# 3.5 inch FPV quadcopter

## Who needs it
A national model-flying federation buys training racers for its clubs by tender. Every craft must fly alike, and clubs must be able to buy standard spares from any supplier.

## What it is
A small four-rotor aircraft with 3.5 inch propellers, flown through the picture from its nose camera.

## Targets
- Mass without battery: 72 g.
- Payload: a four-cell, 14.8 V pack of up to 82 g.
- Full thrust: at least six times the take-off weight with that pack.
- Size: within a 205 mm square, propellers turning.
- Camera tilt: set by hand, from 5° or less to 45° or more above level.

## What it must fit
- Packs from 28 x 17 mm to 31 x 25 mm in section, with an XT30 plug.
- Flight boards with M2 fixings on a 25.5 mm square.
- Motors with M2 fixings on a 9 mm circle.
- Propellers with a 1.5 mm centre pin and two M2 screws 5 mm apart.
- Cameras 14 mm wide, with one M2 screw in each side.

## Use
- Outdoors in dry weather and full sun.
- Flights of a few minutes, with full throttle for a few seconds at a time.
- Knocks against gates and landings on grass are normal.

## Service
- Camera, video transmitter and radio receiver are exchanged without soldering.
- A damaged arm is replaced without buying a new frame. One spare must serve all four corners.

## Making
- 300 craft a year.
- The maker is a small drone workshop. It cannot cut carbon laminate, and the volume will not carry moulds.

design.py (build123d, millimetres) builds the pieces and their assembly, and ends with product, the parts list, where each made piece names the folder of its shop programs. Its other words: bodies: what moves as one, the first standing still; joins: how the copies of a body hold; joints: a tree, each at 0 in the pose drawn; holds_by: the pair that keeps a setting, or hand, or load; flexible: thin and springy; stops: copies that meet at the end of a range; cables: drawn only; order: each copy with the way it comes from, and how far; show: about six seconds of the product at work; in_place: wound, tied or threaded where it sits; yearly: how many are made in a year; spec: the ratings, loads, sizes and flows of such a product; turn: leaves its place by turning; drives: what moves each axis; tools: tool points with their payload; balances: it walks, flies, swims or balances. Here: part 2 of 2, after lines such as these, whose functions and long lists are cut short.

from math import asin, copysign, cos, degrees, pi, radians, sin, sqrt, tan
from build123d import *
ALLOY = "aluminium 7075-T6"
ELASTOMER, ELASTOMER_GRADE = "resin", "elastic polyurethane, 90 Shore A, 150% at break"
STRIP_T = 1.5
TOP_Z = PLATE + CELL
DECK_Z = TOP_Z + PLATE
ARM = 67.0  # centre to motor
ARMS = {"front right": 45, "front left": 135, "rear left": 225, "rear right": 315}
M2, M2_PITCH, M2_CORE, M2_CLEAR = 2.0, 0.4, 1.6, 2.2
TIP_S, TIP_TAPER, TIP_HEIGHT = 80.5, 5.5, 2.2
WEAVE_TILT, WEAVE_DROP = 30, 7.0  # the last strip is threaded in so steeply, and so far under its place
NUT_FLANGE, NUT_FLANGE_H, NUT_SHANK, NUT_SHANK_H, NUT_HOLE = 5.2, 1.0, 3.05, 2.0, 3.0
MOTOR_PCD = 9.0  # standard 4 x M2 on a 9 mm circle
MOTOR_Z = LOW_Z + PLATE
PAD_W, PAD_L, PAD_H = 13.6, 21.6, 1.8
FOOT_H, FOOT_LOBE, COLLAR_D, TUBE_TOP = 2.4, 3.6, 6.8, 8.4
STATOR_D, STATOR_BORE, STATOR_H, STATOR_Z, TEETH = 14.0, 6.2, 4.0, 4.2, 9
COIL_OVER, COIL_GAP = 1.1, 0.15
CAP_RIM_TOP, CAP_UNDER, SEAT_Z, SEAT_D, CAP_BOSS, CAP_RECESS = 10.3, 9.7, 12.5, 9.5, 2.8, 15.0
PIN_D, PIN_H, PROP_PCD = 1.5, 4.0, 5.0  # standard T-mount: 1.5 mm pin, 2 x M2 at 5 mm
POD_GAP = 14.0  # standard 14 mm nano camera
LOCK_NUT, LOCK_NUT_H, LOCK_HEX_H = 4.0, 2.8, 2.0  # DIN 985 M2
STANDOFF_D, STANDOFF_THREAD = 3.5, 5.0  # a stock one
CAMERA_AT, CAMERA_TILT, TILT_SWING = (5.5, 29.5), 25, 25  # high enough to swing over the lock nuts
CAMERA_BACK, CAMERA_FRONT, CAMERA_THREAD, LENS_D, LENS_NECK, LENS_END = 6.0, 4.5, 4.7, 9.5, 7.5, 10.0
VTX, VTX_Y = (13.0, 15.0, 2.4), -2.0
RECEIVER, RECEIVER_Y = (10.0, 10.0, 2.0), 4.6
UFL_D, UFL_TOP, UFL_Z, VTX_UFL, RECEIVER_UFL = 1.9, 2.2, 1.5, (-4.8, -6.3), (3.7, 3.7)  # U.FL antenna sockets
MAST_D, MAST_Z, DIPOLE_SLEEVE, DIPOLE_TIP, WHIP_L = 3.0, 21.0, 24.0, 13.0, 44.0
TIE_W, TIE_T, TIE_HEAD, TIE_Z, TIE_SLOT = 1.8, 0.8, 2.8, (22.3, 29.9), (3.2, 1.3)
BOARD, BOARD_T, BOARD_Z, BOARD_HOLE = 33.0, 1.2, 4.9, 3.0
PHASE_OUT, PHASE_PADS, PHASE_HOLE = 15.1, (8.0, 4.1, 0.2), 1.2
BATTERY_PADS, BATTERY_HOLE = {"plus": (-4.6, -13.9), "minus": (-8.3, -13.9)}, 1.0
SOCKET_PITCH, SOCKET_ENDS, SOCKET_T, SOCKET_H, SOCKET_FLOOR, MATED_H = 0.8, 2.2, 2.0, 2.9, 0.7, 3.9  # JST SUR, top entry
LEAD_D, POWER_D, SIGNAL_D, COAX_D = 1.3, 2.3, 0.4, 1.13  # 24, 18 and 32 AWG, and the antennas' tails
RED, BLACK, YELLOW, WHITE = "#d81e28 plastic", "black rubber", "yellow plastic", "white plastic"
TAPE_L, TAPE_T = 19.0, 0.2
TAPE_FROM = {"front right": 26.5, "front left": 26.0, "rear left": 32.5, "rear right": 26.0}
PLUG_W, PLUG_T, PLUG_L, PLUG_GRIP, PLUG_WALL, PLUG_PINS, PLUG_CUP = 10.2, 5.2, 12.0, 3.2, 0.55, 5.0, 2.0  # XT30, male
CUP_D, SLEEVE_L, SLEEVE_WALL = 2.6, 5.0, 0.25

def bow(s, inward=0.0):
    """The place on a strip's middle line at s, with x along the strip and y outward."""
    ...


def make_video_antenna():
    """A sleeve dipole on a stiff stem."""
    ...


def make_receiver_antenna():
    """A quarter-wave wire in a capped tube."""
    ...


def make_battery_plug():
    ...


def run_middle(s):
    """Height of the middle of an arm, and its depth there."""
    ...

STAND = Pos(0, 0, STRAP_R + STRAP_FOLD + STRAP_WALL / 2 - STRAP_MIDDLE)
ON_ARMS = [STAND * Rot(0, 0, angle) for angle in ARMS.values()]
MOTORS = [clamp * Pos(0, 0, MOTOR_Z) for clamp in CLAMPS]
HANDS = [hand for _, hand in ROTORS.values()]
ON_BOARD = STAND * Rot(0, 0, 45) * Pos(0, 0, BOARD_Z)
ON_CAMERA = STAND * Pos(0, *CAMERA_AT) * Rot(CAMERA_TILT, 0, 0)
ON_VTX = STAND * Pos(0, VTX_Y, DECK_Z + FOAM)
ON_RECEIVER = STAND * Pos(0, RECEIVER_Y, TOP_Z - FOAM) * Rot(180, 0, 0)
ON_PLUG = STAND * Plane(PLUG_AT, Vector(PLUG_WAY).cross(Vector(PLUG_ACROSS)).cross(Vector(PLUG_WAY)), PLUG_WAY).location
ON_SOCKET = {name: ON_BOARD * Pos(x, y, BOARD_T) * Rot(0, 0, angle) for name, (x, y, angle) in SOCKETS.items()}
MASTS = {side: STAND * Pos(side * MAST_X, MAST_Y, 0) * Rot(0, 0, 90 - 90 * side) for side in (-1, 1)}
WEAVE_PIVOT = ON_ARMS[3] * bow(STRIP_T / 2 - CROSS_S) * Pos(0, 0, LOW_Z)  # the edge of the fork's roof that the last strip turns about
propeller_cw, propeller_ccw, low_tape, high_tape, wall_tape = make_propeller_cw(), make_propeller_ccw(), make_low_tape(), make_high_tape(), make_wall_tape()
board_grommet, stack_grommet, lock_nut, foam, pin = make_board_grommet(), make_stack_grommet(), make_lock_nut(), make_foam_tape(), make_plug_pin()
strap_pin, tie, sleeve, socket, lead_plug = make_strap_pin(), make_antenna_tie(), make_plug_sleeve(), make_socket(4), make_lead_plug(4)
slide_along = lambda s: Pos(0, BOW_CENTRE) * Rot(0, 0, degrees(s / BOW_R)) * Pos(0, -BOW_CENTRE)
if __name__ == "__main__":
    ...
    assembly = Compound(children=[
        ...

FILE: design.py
        MASTS[-1] * Pos(0, 0, MAST_Z) * make_video_antenna(),  # Video antenna-1
        MASTS[1] * Pos(0, 0, MAST_Z) * make_receiver_antenna(),  # Receiver antenna-1
        *[mast * Pos(0, 0, z) * tie for mast in MASTS.values() for z in TIE_Z],  # Antenna tie
        ON_PLUG * make_battery_plug(),  # Battery plug-1
        *[ON_PLUG * Pos(side * PLUG_PINS / 2, 0, 0) * pin for side in (-1, 1)],  # Plug pin
        ON_PLUG * Pos(-PLUG_PINS / 2, 0, 0) * sleeve,  # Black sleeve-1
        ON_PLUG * Pos(PLUG_PINS / 2, 0, 0) * sleeve,  # Red sleeve-1
        ON_ARMS[2] * low_tape,  # Low arm tape-1
        ON_ARMS[0] * slide_along(TAPE_FROM["rear left"] - TAPE_FROM["front right"]) * low_tape,  # Low arm tape-2
        *[ON_ARMS[k] * high_tape for k in (1, 3)],  # High arm tape
        *[arm * wall_tape for arm in ON_ARMS],  # Wall tape
    ])


def at(x, y, z, on=STAND):
    return [round(v, 3) for v in (on * Pos(x, y, z)).position]


def way(x, y, z, on=STAND):
    return [round(v, 4) for v in ((on * Pos(x, y, z)).position - on.position).normalized()]


def copies(name, *numbers):
    return [f"{name}-{n}" for n in numbers]


def wire(d, finish, *points):
    """Each point is (place, spot, direction), and may end in the body that it rides on."""
    return {"d": d, "finish": finish, "through": [[body[0] if body else "frame", at(*spot, on), way(*direction, on)] for on, spot, direction, *body in points]}


ON_PAD = BOARD_Z + BOARD_T + LEAD_D / 2
UNDER_WALL = [  # a low arm's three leads pass side by side between the high wall and the board's edge: (out, along, z), direction
    [((20.8, 12.5, 4.5), (-0.5, -0.9, 1)), ((PHASE_OUT, PHASE_PADS[0], ON_PAD), (-1, -0.35, -0.4))],
    [((17.0, 10.8, 7.5), (-1, -1, 0.6)), ((15.8, 9.1, 8.3), (-0.5, -1, 0.25)), ((PHASE_OUT, PHASE_PADS[1], ON_PAD), (0.15, -1, -1))],
    [((18.1, 13.3, 7.3), (-1, -0.4, 0.1)), ((13.7, 7.7, 9.4), (-0.3, -1, 0.15)), ((PHASE_OUT, PHASE_PADS[2], ON_PAD), (1, -0.85, -1))]]


def motor_lead(k, phase):
    """From the coils, along the arm that ends at the left or right corner, round its post, to a pad on top of the board."""
    name, arm = list(ARMS)[k], ON_ARMS[k]
    side = 1 if k % 2 else -1  # 1: the high arm, which meets a low wall; -1: the low arm, which meets a high wall
    strip, row = ON_ARMS[k if k % 2 else k - 2], phase - 1
    near, stack = side * TAPE_FROM[name], row * (LEAD_D + 0.02)
    taped = []
    for s in (near + side * (TAPE_L + 0.5), near + side * TAPE_L / 2, near - side * 0.5):
        climb = run_middle(s - side)[0] - run_middle(s)[0]
        taped.append((strip * bow(s, (STRIP_T + LEAD_D) / 2 + 0.02), (0, 0, run_middle(s)[0] + stack), (-side, 0, climb)))
    start = (arm, (ARM - 3.7 - row, side * (3.7 - row), MOTOR_Z + STATOR_Z - COIL_OVER - LEAD_D / 2), (-1, side * 0.65, -0.05))
    clear = (arm, (ARM - 8.6 - 0.3 * row, side * (5.8 - 1.2 * row), MOTOR_Z + 1.2 + 0.9 * row), (-1, side * (0.3 + 0.1 * row), 0.1 * row - 0.35))
    if side > 0:
        wall = [((17.9, 11.9, run_middle(near)[0] + stack + 0.4), (-1, -0.95, 0)), ((PHASE_OUT, PHASE_PADS[phase], ON_PAD), (-0.4 * (phase == 0), -1, -0.7))]
    else:
        wall = UNDER_WALL[phase]
    return wire(LEAD_D, BLACK, start, clear, *taped, *[(arm, (x, side * y, z), (dx, side * dy, dz)) for (x, y, z), (dx, dy, dz) in wall])


def battery_lead(pole, finish, side, *between):
    under = (ON_BOARD, (*BATTERY_PADS[pole], -POWER_D / 2), (0.8, -1, 0) if side > 0 else (0.35, -1, -0.1))
    return wire(POWER_D, finish, under, *[(STAND, *point) for point in between], *[(ON_PLUG, (side * PLUG_PINS / 2, 0, -z), (0, 0, 1)) for z in (SLEEVE_L, PLUG_CUP)])


def service_loop(socket, k, pins):
    """Wire k lies in a loop under the top plate before it enters its plug, so that the top can be lifted off to pull the plug."""
    plug, pin = ON_SOCKET[socket], (k - (pins - 1) / 2) * SOCKET_PITCH
    hand = 1 if socket == "camera" else -1  # the socket's x, if it points to the nose or the tail
    rise = 2.0 + 0.55 * hand * pin
    z = MATED_H + rise
    return [(plug, (-5 * hand, -3.4, z), (-hand, 0, 0)), (plug, (-7 * hand, -1.7, z), (0, 1, 0)), (plug, (-5 * hand, 0, z), (hand, 0, 0)),
            (plug, (pin - rise * hand, 0, z), (hand, 0, 0)), (plug, (pin, 0, MATED_H), (0, 0, -1))]


def camera_lead(k, finish):
    x = -2.0 - 0.6 * k
    return wire(SIGNAL_D, finish, (ON_CAMERA, (x, -CAMERA_BACK, -3), (0, -1, 0), "camera"), (STAND, (x, -5.0, 21.5), (0, 0, -1)), (STAND, (x, -1.5, 19.1), (0, 1, 0)), (STAND, (x, 8, 18.9), (0, 1, -0.2)),
                (STAND, (x, 12.6, TOP_Z + 1), (0, 0, -1)), *service_loop("camera", k, 3))


def video_lead(k, finish):
    x = -3.2 + 0.6 * k
    return wire(SIGNAL_D, finish, (ON_VTX, (x, 0.8 - VTX[1] / 2, 0.8 + SIGNAL_D / 2), (0, -1, 0)), (STAND, (x, -12.2, TOP_Z + 1), (0, 0, -1)), *service_loop("transmitter", k, 4))


def receiver_lead(k, finish):
    return wire(SIGNAL_D, finish, (ON_RECEIVER, (RECEIVER[0] / 2 - 0.8, k - 2, 0.8 + SIGNAL_D / 2), (1, 0, 0)), *service_loop("receiver", k, 4)[1:])


def antenna_tail(unit, socket, side, *between):
    """From the U.FL socket, rearward and up into the antenna's foot."""
    rear = copysign(1, socket[1])
    return wire(COAX_D, BLACK, (unit, (socket[0], socket[1] + rear * UFL_D / 2, UFL_Z), (0, rear, 0)), *[(STAND, *point) for point in between], (MASTS[side], (0, 0, MAST_Z), (0, 0, 1)))


def motor_parts(n, names):
    return [f"{name}-{n}" for name in names]


def rotor(n):
    return [*motor_parts(n, MOTOR_MOVING), f"Propeller {'CW' if HANDS[n - 1] < 0 else 'CCW'}-{(n + 1) // 2}", *copies("Propeller screw", n, n + 4)]


def put(names, direction, travel, on=STAND):
    return {"put": names, "from": way(*direction, on), "travel": travel}


def made(folder, material, finish, **more):
    return {"folder": folder, "material": material, "finish": finish, **more}


def tapped(start, end):
    return {"male": False, "d": M2, "pitch": M2_PITCH, "from": start, "to": end}


def screw(head, length, grams, finish="black titanium", patch=True):
    """Titanium screws, as ultralight craft take them, make up for the frame's weight."""
    return {"bought": f"{head} head socket screw M2x{length}, titanium grade 5" + ", nylon locking patch" * patch, "material": "titanium", "finish": finish, "grams": grams,
            "threads": [{"male": True, "d": M2, "pitch": M2_PITCH, "from": [0, 0, 0], "to": [0, 0, -length]}]}


ABOVE, BELOW, FOUR = (0, 0, 1), (0, 0, -1), (1, 2, 3, 4)
ANODISED, PURPLE = "#2a2b2f anodised", "#9c1fb4 plastic"
MOTOR = "brushless outrunner motor 1404, sensorless, 3500 rpm/V, 14.8 V 10 A, N52H magnets, two ball bearings"  # 9 g with its leads
MOTOR_FIXED, MOTOR_MOVING = ("Motor base", "Stator core", "Stator winding"), ("Motor bell", "Motor magnets", "Motor shaft")
FPV_CAMERA, PLUG = "nano FPV camera 14 mm, 5 V 0.6 W", "XT30U-M plug, 30 A"
ANTENNAS = ["Video antenna-1", "Receiver antenna-1"]
SOCKET_COPIES, PLUG_COPIES = ["Camera socket-1", *copies("Radio socket", 1, 2)], ["Camera plug-1", *copies("Radio plug", 1, 2)]
TOP_SPEED = 3500 * 14.8 * 6  # degrees a second, unloaded

product = {
    "name": "Fractal inch FPV quadcopter",
    "yearly": 300,
    "pieces": {
        "Arm strip": made("arm_strip", ALLOY, ANODISED),
        "Bottom plate": made("bottom_plate", ALLOY, ANODISED),
        "Top plate": made("top_plate", ALLOY, ANODISED),
        "Motor plate": made("motor_plate", ALLOY, ANODISED),
        "Pod side": made("pod_side", ALLOY, ANODISED),
        "Motor spacer": made("motor_spacer", "ASA", "#6a35d0 plastic"),
        "Battery strap": made("battery_strap", ELASTOMER, PURPLE, flexible=True),
        "Battery pad": made("battery_pad", ELASTOMER, PURPLE),
        "Pack guard": made("pack_guard", "PC", "black plastic"),
        "Main board": made("main_board", "FR4", "black plastic"),
        "Sunk nut": {"bought": "flanged press nut M2, knurled, for a 3 mm hole", "material": "steel", "finish": "zinc steel", "grams": 0.2, "threads": [tapped([0, 0, -NUT_FLANGE_H], [0, 0, NUT_SHANK_H])]},
        "Standoff": {"bought": "round standoff M2 x 14, tapped at both ends", "material": "aluminium", "finish": ANODISED, "grams": 0.26,
                     "threads": [tapped([0, 0, 0], [0, 0, STANDOFF_THREAD]), tapped([0, 0, POD_GAP], [0, 0, POD_GAP - STANDOFF_THREAD])]},
        **{f"Propeller {hand}": {"bought": f"propeller 3.5 x 2.5 x 3, T-mount, {hand}", "material": "PC", "finish": "clear", "grams": 1.55} for hand in ("CW", "CCW")},
        "Motor base": {"bought": MOTOR, "material": "aluminium", "finish": ANODISED, "grams": 0.92,
                       "threads": [tapped([x, y, 0], [x, y, FOOT_H]) for r in (-MOTOR_PCD / 2, MOTOR_PCD / 2) for x, y in ((r, 0), (0, r))]},
        "Stator core": {"bought": MOTOR, "material": "electrical steel", "finish": "#6f9a3c paint", "grams": 1.9},
        "Stator winding": {"bought": MOTOR, "material": "copper", "finish": "copper", "grams": 1.2},
        "Motor bell": {"bought": MOTOR, "material": "steel", "finish": "blackened steel", "grams": 2.65, "threads": [tapped([0, y, SEAT_Z], [0, y, CAP_UNDER]) for y in (-PROP_PCD / 2, PROP_PCD / 2)]},
        "Motor magnets": {"bought": MOTOR, "material": "neodymium", "finish": "nickel", "grams": 1.33},
        "Motor shaft": {"bought": MOTOR, "material": "stainless steel", "finish": "stainless steel", "grams": 0.43},
        "Motor screw": screw("cap", 8, 0.2),
        "Propeller screw": screw("button", 8, 0.15),
        "Stack screw": screw("button", 16, 0.26, "titanium"),
        "Pod screw": screw("button", 8, 0.15, patch=False),
        "Standoff screw": screw("button", 5, 0.11),
        "Camera screw": screw("button", 5, 0.11),
        "Lock nut": {"bought": "nylon-insert lock nut DIN 985 M2, aluminium 7075", "material": "aluminium", "finish": ANODISED, "grams": 0.08, "threads": [tapped([0, 0, 0], [0, 0, LOCK_NUT_H])]},
        "Strap pin": {"bought": "pultruded glass-fibre rod 1.5 x 17", "material": "glass fibre", "finish": "black plastic", "grams": 0.06},
        "Board grommet": {"bought": "flight controller grommet M2 x 7.5", "material": "silicone", "finish": "black rubber", "grams": 0.08},
        "Stack grommet": {"bought": "silicone grommet M2 x 6", "material": "silicone", "finish": "black rubber", "grams": 0.07},
        "Capacitor": {"bought": "polymer capacitor 220 uF 25 V, 5.5 x 11", "material": "aluminium", "finish": "black plastic", "grams": 0.45},
        "Silicone bead": {"bought": "neutral-cure silicone adhesive", "material": "silicone", "finish": "white rubber", "grams": 0.02},
        "Camera": {"bought": FPV_CAMERA, "material": "ABS", "finish": "black plastic", "grams": 2.0, "threads": [tapped([side * POD_GAP / 2, 0, 0], [side * (POD_GAP / 2 - CAMERA_THREAD), 0, 0]) for side in (-1, 1)]},
        "Camera lens": {"bought": FPV_CAMERA, "material": "glass", "finish": "clear", "grams": 0.1},
        "Foam tape": {"bought": "double-sided foam tape 9 x 9 x 1", "material": "foam", "finish": "grey foam", "grams": 0.02},
        "Video transmitter": {"bought": "analogue video transmitter 5.8 GHz 200 mW, U.FL, 5 V 1.5 W", "material": "FR4", "finish": "nickel", "grams": 0.9},
        "Receiver": {"bought": "ExpressLRS 2.4 GHz receiver, U.FL, 5 V 0.2 W", "material": "FR4", "finish": "dark green plastic", "grams": 0.42},
        "Video antenna": {"bought": "sleeve dipole 5.8 GHz with U.FL tail", "material": "PVC", "finish": "black plastic", "grams": 0.4},
        "Receiver antenna": {"bought": "wire antenna 2.4 GHz in a 3 mm tube, with U.FL tail", "material": "PP", "finish": "black plastic", "grams": 0.4},
        "Antenna tie": {"bought": "cable tie 1.8 x 71, UV-stabilised, cut short", "material": "PA6", "finish": "black plastic", "grams": 0.05, "flexible": True},
        **{f"{name} socket": {"bought": f"JST BM0{pins}B-SURS-TF socket, 0.5 A", "material": "PA6", "finish": "ivory plastic", "grams": 0.03} for name, pins in (("Camera", 3), ("Radio", 4))},
        **{f"{name} plug": {"bought": f"JST 0{pins}SUR-32S plug, 0.5 A", "material": "PA6", "finish": WHITE, "grams": 0.02} for name, pins in (("Camera", 3), ("Radio", 4))},
        "Battery plug": {"bought": PLUG, "material": "PA6", "finish": "#ffcf24 plastic", "grams": 0.35},
        "Plug pin": {"bought": PLUG, "material": "brass", "finish": "gold", "grams": 0.3},
        **{f"{colour} sleeve": {"bought": f"heat-shrink sleeve 3.2 mm, 2:1, {colour.lower()}", "material": "polyolefin", "finish": finish, "grams": 0.02, "flexible": True} for colour, finish in (("Red", RED), ("Black", BLACK))},
        "Low arm tape": {"bought": "PVC insulating tape, 19 mm", "material": "PVC", "finish": "black plastic", "grams": 0.06, "flexible": True},
        "Wall tape": {"bought": "PVC insulating tape, 19 mm", "material": "PVC", "finish": "black plastic", "grams": 0.02, "flexible": True},
        "High arm tape": {"bought": "PVC insulating tape, 19 mm", "material": "PVC", "finish": "black plastic", "grams": 0.06, "flexible": True},
    },
    "bodies": {"frame": ["Bottom plate-1"], **{f"{name} rotor": rotor(n) for n, name in zip(FOUR, ARMS)}, "camera": ["Camera-1", "Camera lens-1", *copies("Camera screw", 1, 2)]},
    "joins": [
        *[[f"Sunk nut-{n}", "Bottom plate-1", "press"] for n in FOUR],
        ["Battery strap-1", "Bottom plate-1", "snap"], ["Battery pad-1", "Bottom plate-1", "snap"], ["Pack guard-1", "Battery strap-1", "snap"], *[[name, "Battery strap-1", "press"] for name in copies("Strap pin", 1, 2)],
        ["Capacitor-1", "Main board-1", "solder"], ["Silicone bead-1", "Main board-1", "glue"], ["Silicone bead-1", "Capacitor-1", "glue"],
        *[[socket, "Main board-1", "solder"] for socket in SOCKET_COPIES], *[[plug, socket, "press"] for plug, socket in zip(PLUG_COPIES, SOCKET_COPIES)],
        ["Black sleeve-1", "Plug pin-1", "press"], ["Red sleeve-1", "Plug pin-2", "press"],
        *[[f"Antenna tie-{2 * n - k}", held, "tie"] for n, antenna in enumerate(ANTENNAS, 1) for k in (0, 1) for held in (antenna, f"Pod side-{n}")],
        ["Foam tape-1", "Top plate-1", "glue"], ["Video transmitter-1", "Foam tape-1", "glue"], ["Foam tape-2", "Top plate-1", "glue"], ["Receiver-1", "Foam tape-2", "glue"],
        *[[f"Wall tape-{n}", f"Arm strip-{n}", "glue"] for n in FOUR],
        *[[tape, f"Arm strip-{n}", "glue"] for tape, n in zip(copies("Low arm tape", 1, 2) + copies("High arm tape", 1, 2), (3, 1, 2, 4))],
    ],
    "joints": [
        *[{"name": f"{name} rotor", "type": "hinge", "on": "frame", "moves": f"{name} rotor", "at": at(0, 0, TUBE_TOP / 2, motor), "axis": way(0, 0, 1)} for name, motor in zip(ARMS, MOTORS)],
        {"name": "camera tilt", "type": "hinge", "on": "frame", "moves": "camera", "at": at(0, *CAMERA_AT), "axis": way(1, 0, 0), "range": [-TILT_SWING, TILT_SWING], "holds_by": ["Camera screw-1", "Pod side-1"]},
    ],
    "stops": [{"joint": "camera tilt", "at": end, "between": ["Camera-1", "Standoff-1"]} for end in (-TILT_SWING, TILT_SWING)],
    # 2.7 mN m an ampere: the motor bears 10 A, and 15 A in a burst; its speed controller is set to draw no more than 7.5 A
    "drives": [{"joint": f"{name} rotor", "by": [f"Stator core-{n}", f"Motor bell-{n}"], "rated": 0.027, "peak": 0.04, "speed": TOP_SPEED, "brake": False} for n, name in zip(FOUR, ARMS)],
    "tools": [{"on": "Battery pad-1", "at": at(0, 0, -PAD_H), "payload_kg": 0.082}],  # the pack, which the strap draws onto the pad
    "balances": True,
    # Battery rail: a 4-cell pack through the XT30 plug, 14.8 V; 3 A in a hover, 30 A for seconds at full throttle, where the speed controllers cap it. The pack is not part of the craft.
    # There is no fuse: a diode clamps surges at 27.6 V, and the controller reads current and voltage. The propellers' wash cools the board.
    # 5 V rail: step-down converter on the main board, 2 A. 3.3 V rail: regulator, 0.5 A. 10 V rail for the gate drivers: regulator, 0.1 A.
    # Each motor: its own three half bridges on the main board, by three soldered 24 AWG leads. No encoder: the idle phase's back EMF is read.
    # Keyed plugs: camera (5 V, ground, video), transmitter (5 V, ground, video with the display laid over it, control), receiver (5 V, ground, a serial pair).
    # Stop: the radio's arming switch, or loss of its signal, cuts all four drives.
    "cables": [
        *[motor_lead(k, phase) for k in range(4) for phase in range(3)],
        battery_lead("plus", RED, 1, ((11.9, -12.9, 3.2), (1, 0.1, -0.1)), ((27.3, -12.1, 6.0), (1, 0, -0.3))),
        battery_lead("minus", BLACK, -1, ((11.8, -18.1, 5.7), (1, -0.1, 0.4)), ((25.1, -16.4, 7.2), (1, 0.2, -0.6))),
        *[camera_lead(k, colour) for k, colour in enumerate((RED, BLACK, YELLOW))],
        *[video_lead(k, colour) for k, colour in enumerate((RED, BLACK, YELLOW, WHITE))],
        *[receiver_lead(k, colour) for k, colour in enumerate((RED, BLACK, WHITE, YELLOW))],
        antenna_tail(ON_VTX, VTX_UFL, -1, ((-4.9, -10.4, 17.5), (-0.15, -1, 0))),
        antenna_tail(ON_RECEIVER, RECEIVER_UFL, 1, ((5.0, -8.8, 11.3), (-0.1, -1, 0)), ((4.2, -12.9, DECK_Z), (0.1, -0.1, 1))),
    ],
    "order": [
        {"put": ["Bottom plate-1"]},
        put(copies("Sunk nut", *FOUR), BELOW, 4), put(["Battery pad-1"], BELOW, 5),         # The guard is clicked between the strap's folds on the bench
        {"group": "strap", "steps": [{"put": ["Battery strap-1"]}, put(["Pack guard-1"], ABOVE, 8)]},
        put(["@strap"], BELOW, 8), put(copies("Strap pin", 1, 2), (0, 1, 0), 30),
        # Sockets, capacitor and battery lead are soldered on the bench
        {"group": "board", "steps": [
            {"put": ["Main board-1"]}, put(SOCKET_COPIES, ABOVE, 4), put(["Capacitor-1"], ABOVE, 4), {"put": ["Silicone bead-1"], "in_place": "poured"}, put(copies("Board grommet", *FOUR), BELOW, 8)]},
        {"group": "battery lead", "steps": [{"put": ["Battery plug-1", *copies("Plug pin", 1, 2)]}, put(["Black sleeve-1", "Red sleeve-1"], BELOW, 8, ON_PLUG)]},
        put(["@board"], ABOVE, 10), put(["@battery lead"], BELOW, 20),
        # Three strips are set fork over run. The fourth is threaded in steeply, raised into the first one's fork, and turned level to close the weave
        {"group": "arms", "steps": [
            {"put": ["Arm strip-1"]}, put(["Arm strip-2"], ABOVE, 16), put(["Arm strip-3"], ABOVE, 16),
            {"put": ["Arm strip-4"], "turn": {"at": at(0, 0, 0, WEAVE_PIVOT), "axis": way(0, -1, 0, WEAVE_PIVOT), "angle": WEAVE_TILT},
             "path": [[0, 0, -WEAVE_DROP], [round(TIP_S * 2 * v, 1) for v in way(1, 0, 0, WEAVE_PIVOT * Rot(0, -WEAVE_TILT, 0))]]},
            # Each pair of tips is pinched together by 5.5 mm a side; the lower plate is pushed onto their tabs and holds the bow
            put(copies("Motor plate", *FOUR), BELOW, 4), put(copies("Motor spacer", *FOUR), ABOVE, 15), put(copies("Motor plate", 5, 6, 7, 8), ABOVE, 10),
            # The strips are taped from inside the cell, where they will face the board
            *[put([f"Wall tape-{n}"], (0, -1, 0), 8, ON_ARMS[n - 1]) for n in FOUR],
            # The motor screws are tightened to 0.1 N m over the drag of their patches
            *[step for n in FOUR for step in (put(motor_parts(n, MOTOR_FIXED + MOTOR_MOVING), ABOVE, 12), put(copies("Motor screw", n, n + 4), BELOW, 12))]]},
        # The cell comes down round the board and stays above the USB socket. With the top still open, the twelve motor leads are soldered from above, and taped
        put(["@arms"], ABOVE, 16),
        {"put": copies("Low arm tape", 1, 2) + copies("High arm tape", 1, 2), "in_place": "wound"},
        # The top is built and wired on the bench, plugged in, and screwed down last
        {"group": "top", "steps": [
            {"put": ["Top plate-1"]}, put(["Foam tape-1"], ABOVE, 10), put(["Video transmitter-1"], ABOVE, 10),
            put(copies("Pod side", 1, 2), ABOVE, 4), put(["Lock nut-1"], (-1, 0, 0), 25), put(["Lock nut-2"], (1, 0, 0), 25), put(copies("Pod screw", 1, 2), BELOW, 10),
            put(["Foam tape-2"], BELOW, 10), put(["Receiver-1"], BELOW, 10),
            put(copies("Standoff", 1, 2), ABOVE, 18), put(copies("Standoff screw", 1, 2), (-1, 0, 0), 25), put(copies("Standoff screw", 3, 4), (1, 0, 0), 25),
            put(["Camera-1", "Camera lens-1"], (0, 1, 0), 30, ON_CAMERA), put(["Camera screw-1"], (-1, 0, 0), 10), put(["Camera screw-2"], (1, 0, 0), 10),
            put(ANTENNAS, (0, -1, 0), 10), {"put": copies("Antenna tie", *FOUR), "in_place": "tied"},
            put(copies("Stack screw", *FOUR), ABOVE, 55), put(copies("Stack grommet", *FOUR), BELOW, 16)]},
        # The stack screws go by angle, not by torque: crosswise until the heads seat, then half a turn. The plates are their springs, and the patches keep them set
        put(PLUG_COPIES, ABOVE, 8), put(["@top"], ABOVE, 18),
        put(copies("Propeller CW", 1, 2) + copies("Propeller CCW", 1, 2), ABOVE, 25), put(copies("Propeller screw", *range(1, 9)), ABOVE, 20),
    ],
    "show": [
        {"move": {"camera tilt": 20}, "seconds": 0.8}, {"move": {"camera tilt": 0}, "seconds": 0.6},
        {"move": {f"{name} rotor": hand * 360 for name, hand in zip(ARMS, HANDS)}, "seconds": 1.4},
        {"move": {f"{name} rotor": hand * 2880 for name, hand in zip(ARMS, HANDS)}, "seconds": 3.2, "steady": True},
    ],
    "spec": {"grams": 72, "volts": 14.8, "use": "outdoor"},
}
